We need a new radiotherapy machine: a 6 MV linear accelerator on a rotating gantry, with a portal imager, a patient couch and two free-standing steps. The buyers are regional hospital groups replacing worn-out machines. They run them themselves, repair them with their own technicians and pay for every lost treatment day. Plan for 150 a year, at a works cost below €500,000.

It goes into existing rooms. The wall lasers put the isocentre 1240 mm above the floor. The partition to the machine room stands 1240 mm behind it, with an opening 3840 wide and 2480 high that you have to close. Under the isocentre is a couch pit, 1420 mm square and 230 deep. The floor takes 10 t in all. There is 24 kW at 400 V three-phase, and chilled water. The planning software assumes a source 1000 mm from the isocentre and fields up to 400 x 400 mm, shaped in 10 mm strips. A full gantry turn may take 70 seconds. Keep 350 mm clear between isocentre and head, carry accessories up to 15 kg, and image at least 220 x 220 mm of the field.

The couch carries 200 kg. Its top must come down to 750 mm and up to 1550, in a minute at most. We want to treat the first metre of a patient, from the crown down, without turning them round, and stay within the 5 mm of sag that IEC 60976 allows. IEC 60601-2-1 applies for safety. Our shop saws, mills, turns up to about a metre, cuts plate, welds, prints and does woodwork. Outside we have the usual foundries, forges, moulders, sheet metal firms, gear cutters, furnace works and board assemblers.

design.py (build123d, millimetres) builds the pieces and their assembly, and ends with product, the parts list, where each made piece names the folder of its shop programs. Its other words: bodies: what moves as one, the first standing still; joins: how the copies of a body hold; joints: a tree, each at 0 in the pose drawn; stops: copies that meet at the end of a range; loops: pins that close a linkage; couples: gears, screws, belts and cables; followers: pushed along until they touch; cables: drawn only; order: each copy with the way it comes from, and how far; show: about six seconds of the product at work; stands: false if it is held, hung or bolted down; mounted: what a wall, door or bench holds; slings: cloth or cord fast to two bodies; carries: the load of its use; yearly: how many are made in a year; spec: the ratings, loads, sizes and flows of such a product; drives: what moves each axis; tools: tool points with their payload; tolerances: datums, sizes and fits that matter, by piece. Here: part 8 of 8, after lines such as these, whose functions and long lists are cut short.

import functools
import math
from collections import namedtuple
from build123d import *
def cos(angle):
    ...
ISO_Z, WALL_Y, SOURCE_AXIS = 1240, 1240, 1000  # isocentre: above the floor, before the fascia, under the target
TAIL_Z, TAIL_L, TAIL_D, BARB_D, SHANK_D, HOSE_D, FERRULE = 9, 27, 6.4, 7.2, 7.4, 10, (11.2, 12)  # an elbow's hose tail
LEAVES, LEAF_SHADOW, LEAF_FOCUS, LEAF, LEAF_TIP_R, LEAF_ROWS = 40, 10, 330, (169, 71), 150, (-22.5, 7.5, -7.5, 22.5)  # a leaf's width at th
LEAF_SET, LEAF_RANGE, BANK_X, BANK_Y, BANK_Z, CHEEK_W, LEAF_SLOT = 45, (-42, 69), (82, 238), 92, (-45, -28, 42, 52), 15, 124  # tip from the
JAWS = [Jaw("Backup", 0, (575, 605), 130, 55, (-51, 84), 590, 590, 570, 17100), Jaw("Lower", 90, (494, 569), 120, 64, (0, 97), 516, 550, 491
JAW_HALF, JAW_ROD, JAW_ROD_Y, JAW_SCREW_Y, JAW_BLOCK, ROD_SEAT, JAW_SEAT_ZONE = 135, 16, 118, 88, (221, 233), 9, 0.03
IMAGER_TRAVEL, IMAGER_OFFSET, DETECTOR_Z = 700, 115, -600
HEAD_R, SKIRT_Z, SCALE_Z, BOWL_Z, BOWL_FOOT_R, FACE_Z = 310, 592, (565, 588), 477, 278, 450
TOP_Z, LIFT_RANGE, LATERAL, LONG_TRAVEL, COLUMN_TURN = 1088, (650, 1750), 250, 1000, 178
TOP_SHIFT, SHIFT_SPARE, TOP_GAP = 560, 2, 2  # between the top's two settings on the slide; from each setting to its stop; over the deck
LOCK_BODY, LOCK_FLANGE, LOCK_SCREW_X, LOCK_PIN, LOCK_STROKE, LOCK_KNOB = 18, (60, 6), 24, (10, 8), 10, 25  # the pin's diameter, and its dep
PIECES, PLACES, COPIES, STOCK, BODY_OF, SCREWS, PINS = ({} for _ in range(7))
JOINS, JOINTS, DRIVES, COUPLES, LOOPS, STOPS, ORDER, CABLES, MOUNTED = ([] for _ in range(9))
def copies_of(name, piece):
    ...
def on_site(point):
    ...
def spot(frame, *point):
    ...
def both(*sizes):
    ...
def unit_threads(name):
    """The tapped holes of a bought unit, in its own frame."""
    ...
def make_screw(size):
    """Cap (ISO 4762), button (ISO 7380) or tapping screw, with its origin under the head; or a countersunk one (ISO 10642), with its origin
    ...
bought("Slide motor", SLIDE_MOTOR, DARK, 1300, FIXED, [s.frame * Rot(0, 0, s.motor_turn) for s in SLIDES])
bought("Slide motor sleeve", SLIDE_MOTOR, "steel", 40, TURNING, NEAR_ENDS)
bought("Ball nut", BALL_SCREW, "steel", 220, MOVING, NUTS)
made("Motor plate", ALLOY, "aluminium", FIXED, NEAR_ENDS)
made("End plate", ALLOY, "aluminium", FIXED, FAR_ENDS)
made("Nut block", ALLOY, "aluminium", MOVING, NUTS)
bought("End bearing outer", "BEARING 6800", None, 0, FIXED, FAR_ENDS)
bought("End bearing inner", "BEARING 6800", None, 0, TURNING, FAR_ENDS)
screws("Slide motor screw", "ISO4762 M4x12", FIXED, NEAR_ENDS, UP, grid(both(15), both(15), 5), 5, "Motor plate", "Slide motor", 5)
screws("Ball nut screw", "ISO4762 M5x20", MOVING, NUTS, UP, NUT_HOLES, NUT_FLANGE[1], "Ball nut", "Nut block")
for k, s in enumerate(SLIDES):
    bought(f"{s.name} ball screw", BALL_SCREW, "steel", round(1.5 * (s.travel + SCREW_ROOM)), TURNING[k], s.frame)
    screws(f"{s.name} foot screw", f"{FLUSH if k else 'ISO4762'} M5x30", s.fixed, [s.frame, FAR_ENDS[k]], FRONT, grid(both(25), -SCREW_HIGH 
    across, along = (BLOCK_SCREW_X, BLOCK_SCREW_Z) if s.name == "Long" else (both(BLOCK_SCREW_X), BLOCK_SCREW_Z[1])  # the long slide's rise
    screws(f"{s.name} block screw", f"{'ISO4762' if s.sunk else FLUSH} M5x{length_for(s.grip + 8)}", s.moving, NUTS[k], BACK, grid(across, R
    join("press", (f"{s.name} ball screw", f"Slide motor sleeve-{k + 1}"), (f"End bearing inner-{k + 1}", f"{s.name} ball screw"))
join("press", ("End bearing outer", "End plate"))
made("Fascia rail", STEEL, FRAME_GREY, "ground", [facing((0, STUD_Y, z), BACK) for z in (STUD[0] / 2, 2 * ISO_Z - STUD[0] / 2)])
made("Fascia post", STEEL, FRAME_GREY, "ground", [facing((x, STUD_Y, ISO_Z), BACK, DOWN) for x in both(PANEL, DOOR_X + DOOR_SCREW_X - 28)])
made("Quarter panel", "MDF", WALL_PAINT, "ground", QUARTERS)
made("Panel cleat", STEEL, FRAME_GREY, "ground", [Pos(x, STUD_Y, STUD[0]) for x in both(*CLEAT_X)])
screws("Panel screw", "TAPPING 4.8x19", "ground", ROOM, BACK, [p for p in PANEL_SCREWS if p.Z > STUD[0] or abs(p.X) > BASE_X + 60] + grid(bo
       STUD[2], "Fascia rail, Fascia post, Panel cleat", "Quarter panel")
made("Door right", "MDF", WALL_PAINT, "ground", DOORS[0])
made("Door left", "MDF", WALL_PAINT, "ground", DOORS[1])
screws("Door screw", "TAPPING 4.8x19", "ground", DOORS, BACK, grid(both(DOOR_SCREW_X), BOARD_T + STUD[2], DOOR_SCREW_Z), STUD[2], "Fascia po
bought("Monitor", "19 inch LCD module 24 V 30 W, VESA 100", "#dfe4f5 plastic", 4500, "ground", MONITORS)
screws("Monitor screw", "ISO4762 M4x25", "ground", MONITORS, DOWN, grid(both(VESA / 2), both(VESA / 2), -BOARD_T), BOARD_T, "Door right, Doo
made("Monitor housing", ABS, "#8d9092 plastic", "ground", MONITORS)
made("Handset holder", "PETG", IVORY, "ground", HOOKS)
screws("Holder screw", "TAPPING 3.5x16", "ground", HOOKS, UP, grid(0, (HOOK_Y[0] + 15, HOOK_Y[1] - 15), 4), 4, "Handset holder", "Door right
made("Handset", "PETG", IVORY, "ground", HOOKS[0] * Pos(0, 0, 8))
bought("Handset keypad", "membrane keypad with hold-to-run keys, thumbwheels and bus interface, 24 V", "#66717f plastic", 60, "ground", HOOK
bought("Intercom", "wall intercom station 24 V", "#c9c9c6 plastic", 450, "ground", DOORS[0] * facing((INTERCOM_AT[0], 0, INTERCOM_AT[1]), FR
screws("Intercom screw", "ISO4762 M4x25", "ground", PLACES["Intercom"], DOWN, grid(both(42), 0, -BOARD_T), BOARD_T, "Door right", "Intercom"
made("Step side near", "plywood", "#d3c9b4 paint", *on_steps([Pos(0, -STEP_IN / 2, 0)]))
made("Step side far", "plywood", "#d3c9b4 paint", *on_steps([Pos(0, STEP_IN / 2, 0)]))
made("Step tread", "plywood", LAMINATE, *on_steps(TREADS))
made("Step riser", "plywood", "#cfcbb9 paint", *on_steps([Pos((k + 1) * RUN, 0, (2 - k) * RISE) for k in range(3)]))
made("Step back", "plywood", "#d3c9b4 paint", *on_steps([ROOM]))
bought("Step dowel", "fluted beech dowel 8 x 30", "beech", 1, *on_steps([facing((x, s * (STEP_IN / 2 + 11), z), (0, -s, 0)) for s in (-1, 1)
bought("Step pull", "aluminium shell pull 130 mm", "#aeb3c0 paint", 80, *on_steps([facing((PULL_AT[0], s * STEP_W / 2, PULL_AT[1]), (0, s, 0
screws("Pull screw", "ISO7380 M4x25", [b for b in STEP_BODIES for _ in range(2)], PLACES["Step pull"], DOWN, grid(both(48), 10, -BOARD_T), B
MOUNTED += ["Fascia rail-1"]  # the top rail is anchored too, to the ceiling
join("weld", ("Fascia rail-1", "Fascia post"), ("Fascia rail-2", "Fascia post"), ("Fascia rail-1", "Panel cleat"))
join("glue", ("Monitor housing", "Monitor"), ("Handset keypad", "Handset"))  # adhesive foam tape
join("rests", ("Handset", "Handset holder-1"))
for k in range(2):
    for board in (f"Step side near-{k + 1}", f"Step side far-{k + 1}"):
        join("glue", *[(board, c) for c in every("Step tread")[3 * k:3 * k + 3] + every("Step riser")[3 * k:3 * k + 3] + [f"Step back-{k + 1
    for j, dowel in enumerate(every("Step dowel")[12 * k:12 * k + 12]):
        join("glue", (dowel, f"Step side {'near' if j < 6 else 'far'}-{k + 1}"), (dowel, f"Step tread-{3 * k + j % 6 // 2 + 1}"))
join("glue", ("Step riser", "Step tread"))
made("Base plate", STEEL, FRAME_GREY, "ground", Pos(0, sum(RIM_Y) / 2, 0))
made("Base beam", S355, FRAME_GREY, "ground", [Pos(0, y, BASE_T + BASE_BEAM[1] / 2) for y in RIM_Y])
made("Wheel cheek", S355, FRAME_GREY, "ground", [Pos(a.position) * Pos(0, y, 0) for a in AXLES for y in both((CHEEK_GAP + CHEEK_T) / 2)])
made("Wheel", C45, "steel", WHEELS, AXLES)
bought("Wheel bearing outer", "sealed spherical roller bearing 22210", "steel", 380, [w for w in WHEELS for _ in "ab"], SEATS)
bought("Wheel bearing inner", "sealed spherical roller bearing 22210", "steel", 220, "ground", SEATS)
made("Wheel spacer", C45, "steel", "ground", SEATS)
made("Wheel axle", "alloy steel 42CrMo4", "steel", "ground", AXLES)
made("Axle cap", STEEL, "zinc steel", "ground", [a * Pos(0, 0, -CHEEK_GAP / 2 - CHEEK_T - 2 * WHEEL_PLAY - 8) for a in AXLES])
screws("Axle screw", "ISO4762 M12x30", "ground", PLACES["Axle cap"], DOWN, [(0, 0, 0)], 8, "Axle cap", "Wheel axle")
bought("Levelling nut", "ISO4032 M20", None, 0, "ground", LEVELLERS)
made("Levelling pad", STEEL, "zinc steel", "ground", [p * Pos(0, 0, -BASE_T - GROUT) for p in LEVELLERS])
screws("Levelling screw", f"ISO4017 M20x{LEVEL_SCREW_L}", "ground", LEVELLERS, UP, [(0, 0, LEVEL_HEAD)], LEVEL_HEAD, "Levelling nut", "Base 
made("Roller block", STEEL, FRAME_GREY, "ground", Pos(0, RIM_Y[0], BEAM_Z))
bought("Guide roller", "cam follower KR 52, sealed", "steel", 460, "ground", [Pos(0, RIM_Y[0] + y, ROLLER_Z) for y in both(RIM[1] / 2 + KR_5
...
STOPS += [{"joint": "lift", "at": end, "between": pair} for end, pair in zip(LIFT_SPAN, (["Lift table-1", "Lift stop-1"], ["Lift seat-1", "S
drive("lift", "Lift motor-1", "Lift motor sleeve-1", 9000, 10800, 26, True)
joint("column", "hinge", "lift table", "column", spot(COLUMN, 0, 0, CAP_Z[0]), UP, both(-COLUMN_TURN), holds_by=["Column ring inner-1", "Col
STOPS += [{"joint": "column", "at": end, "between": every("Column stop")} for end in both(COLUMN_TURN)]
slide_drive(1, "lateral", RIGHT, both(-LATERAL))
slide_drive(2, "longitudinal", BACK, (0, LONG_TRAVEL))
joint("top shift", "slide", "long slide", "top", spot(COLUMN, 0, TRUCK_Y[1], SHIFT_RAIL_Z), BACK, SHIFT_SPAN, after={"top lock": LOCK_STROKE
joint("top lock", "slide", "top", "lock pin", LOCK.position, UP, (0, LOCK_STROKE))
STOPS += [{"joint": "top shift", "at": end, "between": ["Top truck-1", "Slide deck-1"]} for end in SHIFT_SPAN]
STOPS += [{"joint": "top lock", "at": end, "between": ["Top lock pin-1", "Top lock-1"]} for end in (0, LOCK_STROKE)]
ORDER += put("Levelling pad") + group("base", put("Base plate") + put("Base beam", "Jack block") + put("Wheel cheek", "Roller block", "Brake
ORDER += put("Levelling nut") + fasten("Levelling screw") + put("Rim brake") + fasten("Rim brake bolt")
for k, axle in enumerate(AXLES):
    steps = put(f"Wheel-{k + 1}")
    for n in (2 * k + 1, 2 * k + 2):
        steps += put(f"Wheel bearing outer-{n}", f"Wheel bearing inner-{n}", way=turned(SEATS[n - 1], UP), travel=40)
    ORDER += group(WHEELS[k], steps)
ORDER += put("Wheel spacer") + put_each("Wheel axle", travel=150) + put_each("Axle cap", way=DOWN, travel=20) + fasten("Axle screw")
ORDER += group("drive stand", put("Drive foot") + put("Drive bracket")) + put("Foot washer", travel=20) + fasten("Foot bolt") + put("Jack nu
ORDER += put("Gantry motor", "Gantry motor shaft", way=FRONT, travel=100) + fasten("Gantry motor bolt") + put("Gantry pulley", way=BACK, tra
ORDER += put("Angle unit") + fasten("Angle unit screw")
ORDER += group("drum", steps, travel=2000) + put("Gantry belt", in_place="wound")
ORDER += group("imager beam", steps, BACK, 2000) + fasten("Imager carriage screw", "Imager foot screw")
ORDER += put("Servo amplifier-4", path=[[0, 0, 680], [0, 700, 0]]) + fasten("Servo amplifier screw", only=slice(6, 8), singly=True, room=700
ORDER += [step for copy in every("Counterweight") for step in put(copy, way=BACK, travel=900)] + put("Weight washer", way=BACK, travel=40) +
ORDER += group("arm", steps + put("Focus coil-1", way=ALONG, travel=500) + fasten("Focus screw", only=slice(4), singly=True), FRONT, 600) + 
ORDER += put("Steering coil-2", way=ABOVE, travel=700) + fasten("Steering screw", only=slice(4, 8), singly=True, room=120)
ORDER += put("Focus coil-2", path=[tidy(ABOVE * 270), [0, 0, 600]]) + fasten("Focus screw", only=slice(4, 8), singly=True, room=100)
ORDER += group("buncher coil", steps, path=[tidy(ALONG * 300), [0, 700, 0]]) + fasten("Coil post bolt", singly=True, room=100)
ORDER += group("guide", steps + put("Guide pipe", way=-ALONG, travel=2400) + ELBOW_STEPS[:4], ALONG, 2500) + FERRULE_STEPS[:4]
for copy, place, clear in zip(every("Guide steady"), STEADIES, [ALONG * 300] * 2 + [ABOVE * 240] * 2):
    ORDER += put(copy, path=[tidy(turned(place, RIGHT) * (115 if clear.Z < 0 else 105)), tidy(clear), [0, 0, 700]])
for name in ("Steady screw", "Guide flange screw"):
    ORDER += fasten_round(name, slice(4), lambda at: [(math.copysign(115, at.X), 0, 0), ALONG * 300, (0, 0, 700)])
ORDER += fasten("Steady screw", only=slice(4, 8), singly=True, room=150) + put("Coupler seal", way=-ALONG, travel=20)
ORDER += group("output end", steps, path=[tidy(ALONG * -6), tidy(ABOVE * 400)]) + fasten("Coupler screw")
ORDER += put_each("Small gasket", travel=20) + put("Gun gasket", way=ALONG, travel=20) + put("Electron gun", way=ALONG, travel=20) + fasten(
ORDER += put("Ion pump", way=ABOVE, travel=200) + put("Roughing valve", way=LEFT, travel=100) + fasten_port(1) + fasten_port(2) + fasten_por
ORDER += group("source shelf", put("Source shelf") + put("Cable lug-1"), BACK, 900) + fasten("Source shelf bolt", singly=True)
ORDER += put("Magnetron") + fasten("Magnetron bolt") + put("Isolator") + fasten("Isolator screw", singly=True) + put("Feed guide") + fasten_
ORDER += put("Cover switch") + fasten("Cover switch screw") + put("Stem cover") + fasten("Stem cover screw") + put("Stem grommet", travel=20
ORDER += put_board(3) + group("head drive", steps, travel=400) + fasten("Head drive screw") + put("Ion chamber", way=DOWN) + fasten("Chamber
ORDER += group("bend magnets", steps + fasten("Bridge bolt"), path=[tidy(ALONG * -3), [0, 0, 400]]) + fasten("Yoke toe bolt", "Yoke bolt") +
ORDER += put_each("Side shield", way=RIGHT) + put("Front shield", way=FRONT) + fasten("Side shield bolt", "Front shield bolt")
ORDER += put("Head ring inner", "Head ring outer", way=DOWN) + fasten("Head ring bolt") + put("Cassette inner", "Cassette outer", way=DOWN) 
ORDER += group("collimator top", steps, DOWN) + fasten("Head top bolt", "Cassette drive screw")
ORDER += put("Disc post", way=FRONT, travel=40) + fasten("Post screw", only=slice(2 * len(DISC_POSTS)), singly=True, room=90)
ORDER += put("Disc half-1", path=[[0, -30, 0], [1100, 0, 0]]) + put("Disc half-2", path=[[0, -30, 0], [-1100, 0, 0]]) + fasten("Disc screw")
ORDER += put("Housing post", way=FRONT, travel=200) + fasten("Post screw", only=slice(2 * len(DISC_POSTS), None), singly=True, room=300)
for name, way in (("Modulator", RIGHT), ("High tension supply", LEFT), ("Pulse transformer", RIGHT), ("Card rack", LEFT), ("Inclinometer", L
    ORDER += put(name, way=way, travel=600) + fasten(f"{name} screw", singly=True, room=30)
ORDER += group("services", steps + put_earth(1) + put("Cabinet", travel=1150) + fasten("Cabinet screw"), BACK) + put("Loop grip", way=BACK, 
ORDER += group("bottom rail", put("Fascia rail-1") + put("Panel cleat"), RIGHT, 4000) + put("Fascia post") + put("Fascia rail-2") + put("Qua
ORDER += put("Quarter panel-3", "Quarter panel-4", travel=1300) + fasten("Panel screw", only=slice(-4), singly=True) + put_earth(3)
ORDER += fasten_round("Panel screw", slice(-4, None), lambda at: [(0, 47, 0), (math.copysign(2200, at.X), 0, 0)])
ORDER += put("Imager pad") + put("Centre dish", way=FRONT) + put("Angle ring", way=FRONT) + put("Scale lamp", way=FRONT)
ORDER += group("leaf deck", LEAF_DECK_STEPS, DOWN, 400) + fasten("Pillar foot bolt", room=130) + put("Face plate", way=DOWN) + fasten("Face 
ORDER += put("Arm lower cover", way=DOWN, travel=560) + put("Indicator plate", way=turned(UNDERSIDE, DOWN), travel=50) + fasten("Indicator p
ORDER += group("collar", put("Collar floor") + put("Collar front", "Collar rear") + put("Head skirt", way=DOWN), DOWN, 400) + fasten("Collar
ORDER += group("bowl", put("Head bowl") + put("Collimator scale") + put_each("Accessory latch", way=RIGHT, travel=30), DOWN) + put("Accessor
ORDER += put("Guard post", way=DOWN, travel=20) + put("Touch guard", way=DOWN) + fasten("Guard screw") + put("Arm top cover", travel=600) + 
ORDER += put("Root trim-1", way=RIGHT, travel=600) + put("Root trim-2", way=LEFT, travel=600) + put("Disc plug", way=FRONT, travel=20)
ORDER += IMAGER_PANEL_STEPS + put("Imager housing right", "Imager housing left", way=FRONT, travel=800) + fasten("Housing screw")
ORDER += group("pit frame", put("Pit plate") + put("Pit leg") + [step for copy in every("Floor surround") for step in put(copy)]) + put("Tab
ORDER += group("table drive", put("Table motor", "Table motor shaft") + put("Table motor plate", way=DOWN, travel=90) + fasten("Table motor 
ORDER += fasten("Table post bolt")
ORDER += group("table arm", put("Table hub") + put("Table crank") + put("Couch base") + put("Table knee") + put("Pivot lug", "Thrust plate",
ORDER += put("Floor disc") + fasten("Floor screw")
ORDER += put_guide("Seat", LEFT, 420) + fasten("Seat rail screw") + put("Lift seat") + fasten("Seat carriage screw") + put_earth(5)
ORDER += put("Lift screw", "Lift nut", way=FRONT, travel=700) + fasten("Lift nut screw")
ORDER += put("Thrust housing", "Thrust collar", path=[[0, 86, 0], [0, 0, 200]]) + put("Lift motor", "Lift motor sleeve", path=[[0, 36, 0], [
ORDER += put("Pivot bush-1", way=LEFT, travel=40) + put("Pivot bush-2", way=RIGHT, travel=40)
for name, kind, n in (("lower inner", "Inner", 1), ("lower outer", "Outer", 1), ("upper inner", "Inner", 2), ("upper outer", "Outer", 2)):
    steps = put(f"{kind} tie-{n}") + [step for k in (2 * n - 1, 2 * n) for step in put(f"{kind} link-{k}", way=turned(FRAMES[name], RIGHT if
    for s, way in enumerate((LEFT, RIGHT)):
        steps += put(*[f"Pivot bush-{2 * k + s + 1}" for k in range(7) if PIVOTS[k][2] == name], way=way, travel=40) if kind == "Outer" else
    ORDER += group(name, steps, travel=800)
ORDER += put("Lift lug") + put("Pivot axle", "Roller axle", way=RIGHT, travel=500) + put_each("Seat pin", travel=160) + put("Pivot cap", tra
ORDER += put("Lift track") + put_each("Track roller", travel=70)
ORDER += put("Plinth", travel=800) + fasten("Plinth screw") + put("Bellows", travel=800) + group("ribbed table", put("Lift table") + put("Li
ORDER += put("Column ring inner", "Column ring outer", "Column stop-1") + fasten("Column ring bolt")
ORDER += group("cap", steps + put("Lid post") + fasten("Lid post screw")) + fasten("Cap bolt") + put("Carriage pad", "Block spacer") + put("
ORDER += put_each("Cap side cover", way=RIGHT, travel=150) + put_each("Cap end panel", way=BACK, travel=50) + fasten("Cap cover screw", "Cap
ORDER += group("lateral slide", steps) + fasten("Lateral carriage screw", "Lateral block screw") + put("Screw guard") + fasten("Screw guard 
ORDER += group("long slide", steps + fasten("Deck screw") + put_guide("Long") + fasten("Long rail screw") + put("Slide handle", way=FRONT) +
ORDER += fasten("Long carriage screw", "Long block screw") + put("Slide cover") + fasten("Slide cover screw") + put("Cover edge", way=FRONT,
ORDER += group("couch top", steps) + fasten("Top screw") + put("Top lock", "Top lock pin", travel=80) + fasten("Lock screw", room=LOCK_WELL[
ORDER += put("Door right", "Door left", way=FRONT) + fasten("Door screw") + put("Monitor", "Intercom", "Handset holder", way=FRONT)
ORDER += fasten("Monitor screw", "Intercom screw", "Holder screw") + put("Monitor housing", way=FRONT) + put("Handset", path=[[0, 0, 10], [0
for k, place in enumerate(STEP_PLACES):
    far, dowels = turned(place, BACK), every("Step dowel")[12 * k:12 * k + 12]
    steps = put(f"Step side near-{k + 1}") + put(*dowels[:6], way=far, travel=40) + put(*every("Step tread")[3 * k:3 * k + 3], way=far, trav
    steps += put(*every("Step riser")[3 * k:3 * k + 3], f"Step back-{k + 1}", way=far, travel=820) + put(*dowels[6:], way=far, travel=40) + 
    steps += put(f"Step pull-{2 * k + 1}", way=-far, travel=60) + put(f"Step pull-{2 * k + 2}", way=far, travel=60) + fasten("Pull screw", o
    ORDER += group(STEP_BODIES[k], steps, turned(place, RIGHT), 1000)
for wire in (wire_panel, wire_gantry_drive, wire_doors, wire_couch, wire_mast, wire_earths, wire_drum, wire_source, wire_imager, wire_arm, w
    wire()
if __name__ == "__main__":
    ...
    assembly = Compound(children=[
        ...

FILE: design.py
        *copies_of("Leaf harness", make_leaf_harness()),  # Leaf harness
        *copies_of("Leaf driver", make_leaf_driver()),  # Leaf driver
        *copies_of("Cap screw M4x10", make_screw("ISO4762 M4x10")),  # Cap screw M4x10
        *copies_of("Backup jaw", make_backup_jaw()),  # Backup jaw
        *copies_of("Backup block", make_backup_block()),  # Backup block
        *copies_of("Backup motor", make_backup_motor()),  # Backup motor
        *copies_of("Lower jaw", make_lower_jaw()),  # Lower jaw
        *copies_of("Lower block", make_lower_block()),  # Lower block
        *copies_of("Lower motor", make_lower_motor()),  # Lower motor
        *copies_of("Jaw nut", make_jaw_nut()),  # Jaw nut
        *copies_of("Jaw rod", make_jaw_rod()),  # Jaw rod
        *copies_of("Jaw bush", make_jaw_bush()),  # Jaw bush
        *copies_of("Backup block screw", make_screw("ISO4762 M6x50")),  # Backup block screw
        *copies_of("Cap screw M6x30", make_screw("ISO4762 M6x30")),  # Cap screw M6x30
        *copies_of("Wedge slide", make_wedge_slide()),  # Wedge slide
        *copies_of("Wedge carriage", make_wedge_carriage()),  # Wedge carriage
        *copies_of("Wedge", make_wedge()),  # Wedge
        *copies_of("Field mirror", make_field_mirror()),  # Field mirror
        *copies_of("Leaf camera", make_leaf_camera()),  # Leaf camera
        *copies_of("Imager beam", make_imager_beam()),  # Imager beam
        *copies_of("Imager rail", make_imager_rail()),  # Imager rail
        *copies_of("Imager carriage", make_imager_carriage()),  # Imager carriage
        *copies_of("Beam grommet", make_beam_grommet()),  # Beam grommet
        *copies_of("Imager saddle", make_imager_saddle()),  # Imager saddle
        *copies_of("Offset rail", make_offset_rail()),  # Offset rail
        *copies_of("Offset carriage", make_offset_carriage()),  # Offset carriage
        *copies_of("Imager tray", make_imager_tray()),  # Imager tray
        *copies_of("Detector", make_detector()),  # Detector
        *copies_of("Imager case", make_imager_case()),  # Imager case
        *copies_of("Case mount", make_case_mount()),  # Case mount
        *copies_of("Cover screw", make_screw("ISO7380 M6x16")),  # Cover screw
        *copies_of("Imager arm cover", make_imager_arm_cover()),  # Imager arm cover
        *copies_of("Imager cover screw", make_screw("ISO7380 M6x12")),  # Imager cover screw
        *copies_of("Ribbed plate", make_ribbed_plate()),  # Ribbed plate
        *copies_of("Arm top cover", make_arm_top_cover()),  # Arm top cover
        *copies_of("Arm lower cover", make_arm_lower_cover()),  # Arm lower cover
        *copies_of("Indicator plate", make_indicator_plate()),  # Indicator plate
        *copies_of("Root trim", make_root_trim()),  # Root trim
        *copies_of("Collar front", make_collar_front()),  # Collar front
        *copies_of("Collar rear", make_collar_rear()),  # Collar rear
        *copies_of("Collar floor", make_collar_floor()),  # Collar floor
        *copies_of("Head skirt", make_head_skirt()),  # Head skirt
        *copies_of("Head bowl", make_head_bowl()),  # Head bowl
        *copies_of("Collimator scale", make_collimator_scale()),  # Collimator scale
        *copies_of("Accessory latch", make_accessory_latch()),  # Accessory latch
        *copies_of("Accessory ring", make_accessory_ring()),  # Accessory ring
        *copies_of("Touch guard", make_touch_guard()),  # Touch guard
        *copies_of("Disc half", make_disc_half()),  # Disc half
        *copies_of("Disc plug", make_disc_plug()),  # Disc plug
        *copies_of("Centre dish", make_centre_dish()),  # Centre dish
        *copies_of("Angle ring", make_angle_ring()),  # Angle ring
        *copies_of("Scale lamp", make_scale_lamp()),  # Scale lamp
        *copies_of("Imager pad", make_imager_pad()),  # Imager pad
        *copies_of("Imager housing right", make_imager_housing_right()),  # Imager housing right
        *copies_of("Imager housing left", make_imager_housing_left()),  # Imager housing left
        *copies_of("Lid screw", make_screw("ISO7380 M6x20")),  # Lid screw
        *copies_of("Collar screw", make_screw("ISO7380 M6x25")),  # Collar screw
        *copies_of("Guard post", make_guard_post()),  # Guard post
        *copies_of("Guard screw", make_screw("ISO7380 M5x16")),  # Guard screw
        *copies_of("Disc post", make_disc_post()),  # Disc post
        *copies_of("Housing post", make_housing_post()),  # Housing post
        *copies_of("Post screw", make_screw("ISO4762 M8x40")),  # Post screw
        *copies_of("Service plate", make_service_plate()),  # Service plate
        *copies_of("Supply panel", make_supply_panel()),  # Supply panel
        *copies_of("Cable mast", make_cable_mast()),  # Cable mast
        *copies_of("Cabinet", make_cabinet()),  # Cabinet
        *copies_of("Cabinet screw", make_screw("ISO4762 M8x12")),  # Cabinet screw
        *copies_of("Mains unit", make_mains_unit()),  # Mains unit
        *copies_of("Contactor", make_contactor()),  # Contactor
        *copies_of("Control supply", make_control_supply()),  # Control supply
        *copies_of("Beam contactor", make_beam_contactor()),  # Beam contactor
        *copies_of("Safety relay", make_safety_relay()),  # Safety relay
        *copies_of("Lowering battery", make_lowering_battery()),  # Lowering battery
        *copies_of("Power amplifier", make_power_amplifier()),  # Power amplifier
        *copies_of("Servo amplifier", make_servo_amplifier()),  # Servo amplifier
        *copies_of("Drive supply", make_drive_supply()),  # Drive supply
        *copies_of("Cap screw M8x16", make_screw("ISO4762 M8x16")),  # Cap screw M8x16
        *copies_of("Water tank", make_water_tank()),  # Water tank
        *copies_of("Water pump", make_water_pump()),  # Water pump
        *copies_of("Heat exchanger", make_heat_exchanger()),  # Heat exchanger
        *copies_of("Modulator", make_modulator()),  # Modulator
        *copies_of("Cap screw M16x25", make_screw("ISO4762 M16x25")),  # Cap screw M16x25
        *copies_of("High tension supply", make_high_tension_supply()),  # High tension supply
        *copies_of("Pulse transformer", make_pulse_transformer()),  # Pulse transformer
        *copies_of("Card rack", make_card_rack()),  # Card rack
        *copies_of("Inclinometer", make_inclinometer()),  # Inclinometer
        *copies_of("Junction box", make_junction_box()),  # Junction box
        *copies_of("Water manifold", make_water_manifold()),  # Water manifold
        *copies_of("Cover switch", make_cover_switch()),  # Cover switch
        *copies_of("Loop grip", make_loop_grip()),  # Loop grip
        *copies_of("Earth washer", make_earth_washer()),  # Earth washer
        *copies_of("Earth lug", make_earth_lug()),  # Earth lug
        *copies_of("Earth screw", make_screw("ISO4762 M5x12")),  # Earth screw
        *copies_of("Motor board", make_motor_board()),  # Motor board
        *copies_of("Stop board", make_stop_board()),  # Stop board
        *copies_of("Board spacer", make_board_spacer()),  # Board spacer
        *copies_of("Board screw", make_screw("ISO4762 M3x16")),  # Board screw
        *copies_of("Pit plate", make_pit_plate()),  # Pit plate
        *copies_of("Floor surround", make_floor_surround()),  # Floor surround
        *copies_of("Pit leg", make_pit_leg()),  # Pit leg
        *copies_of("Table ring inner", make_table_ring_inner()),  # Table ring inner
        *copies_of("Table ring outer", make_table_ring_outer()),  # Table ring outer
        *copies_of("Table ring bolt", make_screw("ISO4762 M12x60")),  # Table ring bolt
        *copies_of("Table motor post", make_table_motor_post()),  # Table motor post
        *copies_of("Table motor plate", make_table_motor_plate()),  # Table motor plate
        *copies_of("Table post bolt", make_screw("ISO4762 M10x90")),  # Table post bolt
        *copies_of("Table motor", make_table_motor()),  # Table motor
        *copies_of("Table motor shaft", make_table_motor_shaft()),  # Table motor shaft
        *copies_of("Table pinion", make_table_pinion()),  # Table pinion
        *copies_of("Table hub", make_table_hub()),  # Table hub
        *copies_of("Table hub bolt", make_screw("ISO4762 M12x50")),  # Table hub bolt
        *copies_of("Table crank", make_table_crank()),  # Table crank
        *copies_of("Table knee", make_table_knee()),  # Table knee
        *copies_of("Couch base", make_couch_base()),  # Couch base
        *copies_of("Floor disc", make_floor_disc()),  # Floor disc
        *copies_of("Inner link", make_inner_link()),  # Inner link
        *copies_of("Inner tie", make_inner_tie()),  # Inner tie
        *copies_of("Outer link", make_outer_link()),  # Outer link
        *copies_of("Outer tie", make_outer_tie()),  # Outer tie
        *copies_of("Pivot axle", make_pivot_axle()),  # Pivot axle
        *copies_of("Seat pin", make_seat_pin()),  # Seat pin
        *copies_of("Roller axle", make_roller_axle()),  # Roller axle
        *copies_of("Pivot cap", make_pivot_cap()),  # Pivot cap
        *copies_of("Pivot screw", make_screw("ISO4762 M10x20")),  # Pivot screw
        *copies_of("Pivot bush", make_pivot_bush()),  # Pivot bush
        *copies_of("Track roller", make_track_roller()),  # Track roller
        *copies_of("Pivot lug", make_pivot_lug()),  # Pivot lug
        *copies_of("Seat rail", make_seat_rail()),  # Seat rail
        *copies_of("Seat carriage", make_seat_carriage()),  # Seat carriage
        *copies_of("Seat carriage screw", make_screw("ISO4762 M8x70")),  # Seat carriage screw
        *copies_of("Lift seat", make_lift_seat()),  # Lift seat
        *copies_of("Thrust plate", make_thrust_plate()),  # Thrust plate
        *copies_of("Thrust rib", make_thrust_rib()),  # Thrust rib
        *copies_of("Seat stop", make_seat_stop()),  # Seat stop
        *copies_of("Lift screw", make_lift_screw()),  # Lift screw
        *copies_of("Lift nut", make_lift_nut()),  # Lift nut
        *copies_of("Thrust housing", make_thrust_housing()),  # Thrust housing
        *copies_of("Thrust collar", make_thrust_collar()),  # Thrust collar
        *copies_of("Lift motor", make_lift_motor()),  # Lift motor
        *copies_of("Lift motor sleeve", make_lift_motor_sleeve()),  # Lift motor sleeve
        *copies_of("Lift motor bolt", make_screw("ISO4762 M10x100")),  # Lift motor bolt
        *copies_of("Plinth", make_plinth()),  # Plinth
        *copies_of("Plinth screw", make_screw("ISO4762 M6x40")),  # Plinth screw
        *copies_of("Bellows", make_bellows()),  # Bellows
        *copies_of("Lift lug", make_lift_lug()),  # Lift lug
        *copies_of("Lift stop", make_lift_stop()),  # Lift stop
        *copies_of("Lift track", make_lift_track()),  # Lift track
        *copies_of("Lift table", make_lift_table()),  # Lift table
        *copies_of("Lift rib", make_lift_rib()),  # Lift rib
        *copies_of("Column ring inner", make_column_ring_inner()),  # Column ring inner
        *copies_of("Column ring outer", make_column_ring_outer()),  # Column ring outer
        *copies_of("Column stop", make_column_stop()),  # Column stop
        *copies_of("Cap plate", make_cap_plate()),  # Cap plate
        *copies_of("Lateral rail", make_lateral_rail()),  # Lateral rail
        *copies_of("Lateral carriage", make_lateral_carriage()),  # Lateral carriage
        *copies_of("Lateral carriage screw", make_screw("ISO10642 M8x30")),  # Lateral carriage screw
        *copies_of("Carriage pad", make_carriage_pad()),  # Carriage pad
        *copies_of("Block spacer", make_block_spacer()),  # Block spacer
        *copies_of("Cap lid", make_cap_lid()),  # Cap lid
        *copies_of("Lid post", make_lid_post()),  # Lid post
        *copies_of("Button screw M4x10", make_screw("ISO7380 M4x10")),  # Button screw M4x10
        *copies_of("Cap grommet", make_cap_grommet()),  # Cap grommet
        *copies_of("Lateral grommet", make_lateral_grommet()),  # Lateral grommet
        *copies_of("Cap side cover", make_cap_side_cover()),  # Cap side cover
        *copies_of("Cap end panel", make_cap_end_panel()),  # Cap end panel
        *copies_of("Cap plug", make_cap_plug()),  # Cap plug
        *copies_of("Lateral plate", make_lateral_plate()),  # Lateral plate
        *copies_of("Safety edge", make_safety_edge()),  # Safety edge
        *copies_of("Slide cheek", make_slide_cheek()),  # Slide cheek
        *copies_of("Cheek screw", make_screw("ISO10642 M6x25")),  # Cheek screw
        *copies_of("Slide bar", make_slide_bar()),  # Slide bar
        *copies_of("Long rail", make_long_rail()),  # Long rail
        *copies_of("Long carriage", make_long_carriage()),  # Long carriage
        *copies_of("Slide deck", make_slide_deck()),  # Slide deck
        *copies_of("Shift rail", make_shift_rail()),  # Shift rail
        *copies_of("Shift carriage", make_shift_carriage()),  # Shift carriage
        *copies_of("Top truck", make_top_truck()),  # Top truck
        *copies_of("Nut riser", make_nut_riser()),  # Nut riser
        *copies_of("Long block screw", make_screw("ISO10642 M5x60")),  # Long block screw
        *copies_of("Screw guard", make_screw_guard()),  # Screw guard
        *copies_of("Guard bumper", make_guard_bumper()),  # Guard bumper
        *copies_of("Cover edge", make_cover_edge()),  # Cover edge
        *copies_of("Slide handle", make_slide_handle()),  # Slide handle
        *copies_of("Handle screw", make_screw("ISO4762 M6x45")),  # Handle screw
        *copies_of("Slide cover", make_slide_cover()),  # Slide cover
        *copies_of("Side fascia", make_side_fascia()),  # Side fascia
        *copies_of("Fascia screw", make_screw("TAPPING 3.5x9.5")),  # Fascia screw
        *copies_of("Pod top", make_pod_top()),  # Pod top
        *copies_of("Pod bottom", make_pod_bottom()),  # Pod bottom
        *copies_of("Tapping screw 4.8x38", make_screw("TAPPING 4.8x38")),  # Tapping screw 4.8x38
        *copies_of("Pod keypad", make_pod_keypad()),  # Pod keypad
        *copies_of("Stop button", make_stop_button()),  # Stop button
        *copies_of("Button ring", make_button_ring()),  # Button ring
        *copies_of("Top underskin", make_top_underskin()),  # Top underskin
        *copies_of("Top frame", make_top_frame()),  # Top frame
        *copies_of("Top core", make_top_core()),  # Top core
        *copies_of("Head core", make_head_core()),  # Head core
        *copies_of("Top skin", make_top_skin()),  # Top skin
        *copies_of("Top rail", make_top_rail()),  # Top rail
        *copies_of("Top sleeve", make_top_sleeve()),  # Top sleeve
        *copies_of("Top screw", make_screw("ISO4762 M8x45")),  # Top screw
        *copies_of("Top latch", make_top_latch()),  # Top latch
        *copies_of("Top lock", make_top_lock()),  # Top lock
        *copies_of("Top lock pin", make_top_lock_pin()),  # Top lock pin
        *copies_of("Latch screw", make_screw("TAPPING 3.5x19")),  # Latch screw
    ])

for name, facts in PIECES.items():
    if "bought" in facts and (holes := unit_threads(name)):
        facts["threads"] = facts.get("threads", []) + holes

FIELD = {body: 2 + 36 * cos(4.5 * (k % LEAVES - (LEAVES - 1) / 2)) - LEAF_SET for k, body in enumerate(LEAF_BODIES)}
SHOW = [
    {"move": {"top lock": LOCK_STROKE}, "seconds": 0.1},
    {"move": {"top shift": TOP_SHIFT}, "seconds": 0.5},
    {"move": {"top lock": 0}, "seconds": 0.1},
    {"move": {"right steps": 1700, "left steps": 1700, "lift": 90}, "seconds": 0.8},
    {"move": {"longitudinal": 750, "lateral": 40, "imager reach": IMAGER_TRAVEL}, "seconds": 1},
    {"move": {"gantry": 110, "collimator": 60, **{body: round(x) for body, x in FIELD.items()}}, "seconds": 1.4},
    {"move": {"gantry": -75, "collimator": -45}, "seconds": 1.6},
    {"move": {"gantry": 0, "collimator": 0, "imager reach": 0}, "seconds": 0.8},
    {"move": {"turntable": 35}, "seconds": 0.8},
]

MOUTHS = [[spot(elbow, TAIL_L - 2, 0, TAIL_Z) for elbow in ELBOWS[k:k + 2]] for k in (0, 2, 4)]
FLOWS = [{"of": "water", "bar": 5, "in": on_site(a), "out": on_site(b), "bore": 3} for a, b in MOUTHS]

# The seats in the two blocks hold the jaws' rods parallel.
TOLERANCES = {f"{j.name} block": {"features": [{"at": [ROD_SEAT / 2, y, j.rod_z], "position": JAW_SEAT_ZONE} for y in both(JAW_ROD_Y)]} for j in JAWS}

product = {
    "name": "Radiotherapy linear accelerator with patient couch",
    "yearly": 150,
    "pieces": PIECES,
    "bodies": {body: [c for c, b in BODY_OF.items() if b == body] for body in dict.fromkeys(["ground", *BODY_OF.values()])},
    "joins": JOINS,
    "joints": JOINTS,
    "drives": DRIVES,
    "couples": COUPLES,
    "loops": LOOPS,
    "stops": STOPS,
    "followers": [{"joint": "plunger nose", "between": ["Plunger nose-1", "Carousel-1"], "toward": -1}],
    "slings": SLINGS,
    "tolerances": TOLERANCES,
    # Supply: 400 V three-phase, 50 A, at the mains unit, whose earth bar has a lead to each frame. The contactor feeds the drive supply, and the beam contactor the high tension supply.
    # The pump, the 24 V and the card rack, with dosimetry and ion pumps, stay on: the loop's power cable has cores for both circuits.
    #   180 V 20 A, drive supply: power amplifier 1 to gantry motor, its brake, tachometer and angle unit, and the rim brake; amplifier 2 to lift motor, brake, encoder and limit switches (12 mm cables, 20 A peak)
    #   48 V 20 A, drive supply: servo amplifiers 1 to 3 to turntable, lateral and long motors with their brakes, clutches, potentiometers and limit switches (8 and 10 mm cables, 12 A peak)
    #   48 V 7 Ah, lowering battery: without mains or after a stop it frees the lift's brake through amplifier 2, and lowers at a creep while a pod's key is held
    #   24 V 20 A, control supply: stop board, safety relay, contactor coils, monitors, handset, intercom, pod keypads, column brake and encoder, and the serial bus to each amplifier
    #     The column has a socket and a 3 A fuse of its own on the stop board, whose transistor frees its brake while a pod's key is held.
    #   13 kV 12 kW, high tension supply: modulator (12 kV 900 A), pulse transformer (45 kV 225 A), magnetron (5 MW at 49 %) and gun, by screened cables
    #   Card rack, 400 V 7 kW. 48 V 60 A: the four coils of the first two bends in series. 24 V 60 A: the two of the last bend; each string has a feed and a return of one core. Three times 30 V 15 A: focus coils. 12 V 4 A: steering coils and gun coil.
    #     230 V 3 A: the thyratron's heater and reservoir, and the pulse transformer's heater windings for magnetron and gun, each by its own cable. 24 V 2 A: the magnetron's tuner.
    #     Its trigger card fires the thyratron and sets the high tension supply; either dose channel, the stem cover's switch, the manifold's flow switch or its temperature sensor
    #     inhibits both. The tank's level switch drops the beam contactor through the safety relay.
    #     5 kV: ion pumps. 320 V and two electrometers: ion chamber, by two screened leads. 48 V 6 A: servo amplifier 4 to the imager motor.
    #     24 V 4 A: inclinometer, scale lamps, detector, and its offset clamps, which are freed only while the inclinometer finds their slide within 3 degrees of level
    #     24 V 16 A: motor board 3 (collimator motor and brake, carousel, distance indicator) and, through the cable cassette, boards 1 and 2 (jaws, wedge, touch guard),
    #     the two leaf drivers (80 motors at 12 V with their encoders), and camera and field lamp on a lead of their own from the rack, which passes no board
    #     Each accessory latch has a four-core lead, out and back for its coding and its release contact, through the cassette to the rack's input card.
    #     Only board 1 has a plug in its guard socket. The 5 V pin of a motor socket feeds only that axis's potentiometer.
    #   Gantry angle: the inclinometer on the drum is compared with the angle unit; if they differ by 0.5 degrees, the beam stops and both brakes close.
    #   Stop chain: both pod buttons and the console's stop lie in series with the stop board's relay, which drops the contactor and, through the safety relay, the beam contactor;
    #     the safety relay also takes the 48 V and the motors' 24 V off in the card rack. The door interlock drops the beam contactor alone.
    #   Touch guards: the three posts of the head's ring, the four mounts of the imager's case and the couch's four safety edges and bumper open a chain of their own at the safety relay, which stops beam
    #     and motion. While the handset's or a pod's override key is held, the drives run at a creep with the beam off, so that the machine can be backed away.
    #   Water, 30 l/min: tank, pump, loop, manifold, then side by side the magnetron, isolator, each focus coil, the load with the four coils of the first two bends,
    #     the two coils of the last bend (the coils are in series through their hollow conductors), and the guide's pipes with the target; back through the heat exchanger,
    #     which the building's chilled water cools. Hoses end in unions on the bought units, and in crimped ferrules on the barbed elbows.
    "cables": CABLES,
    "order": ORDER,
    "show": SHOW,
    "tools": [{"on": "Top skin-1", "at": on_site(spot(TOP, 0, 0, TOP_Z - TOP_UNDER)), "payload_kg": 200}, {"on": "Accessory ring-1", "at": on_site((0, 0, ISO_Z + FACE_Z)), "payload_kg": 15}],
    "carries": [{"on": ["Top skin-1"], "newtons": 2000}, {"on": ["Step tread-1"], "newtons": 2000}],
    "spec": {"grams": 7870000, "volts": 400, "watts": 24000, "flows": FLOWS},  # an estimate: 6500 kg of machine, 1100 kg of couch, 270 kg of fascia and steps
    "stands": False,
    "mounted": MOUNTED,
}
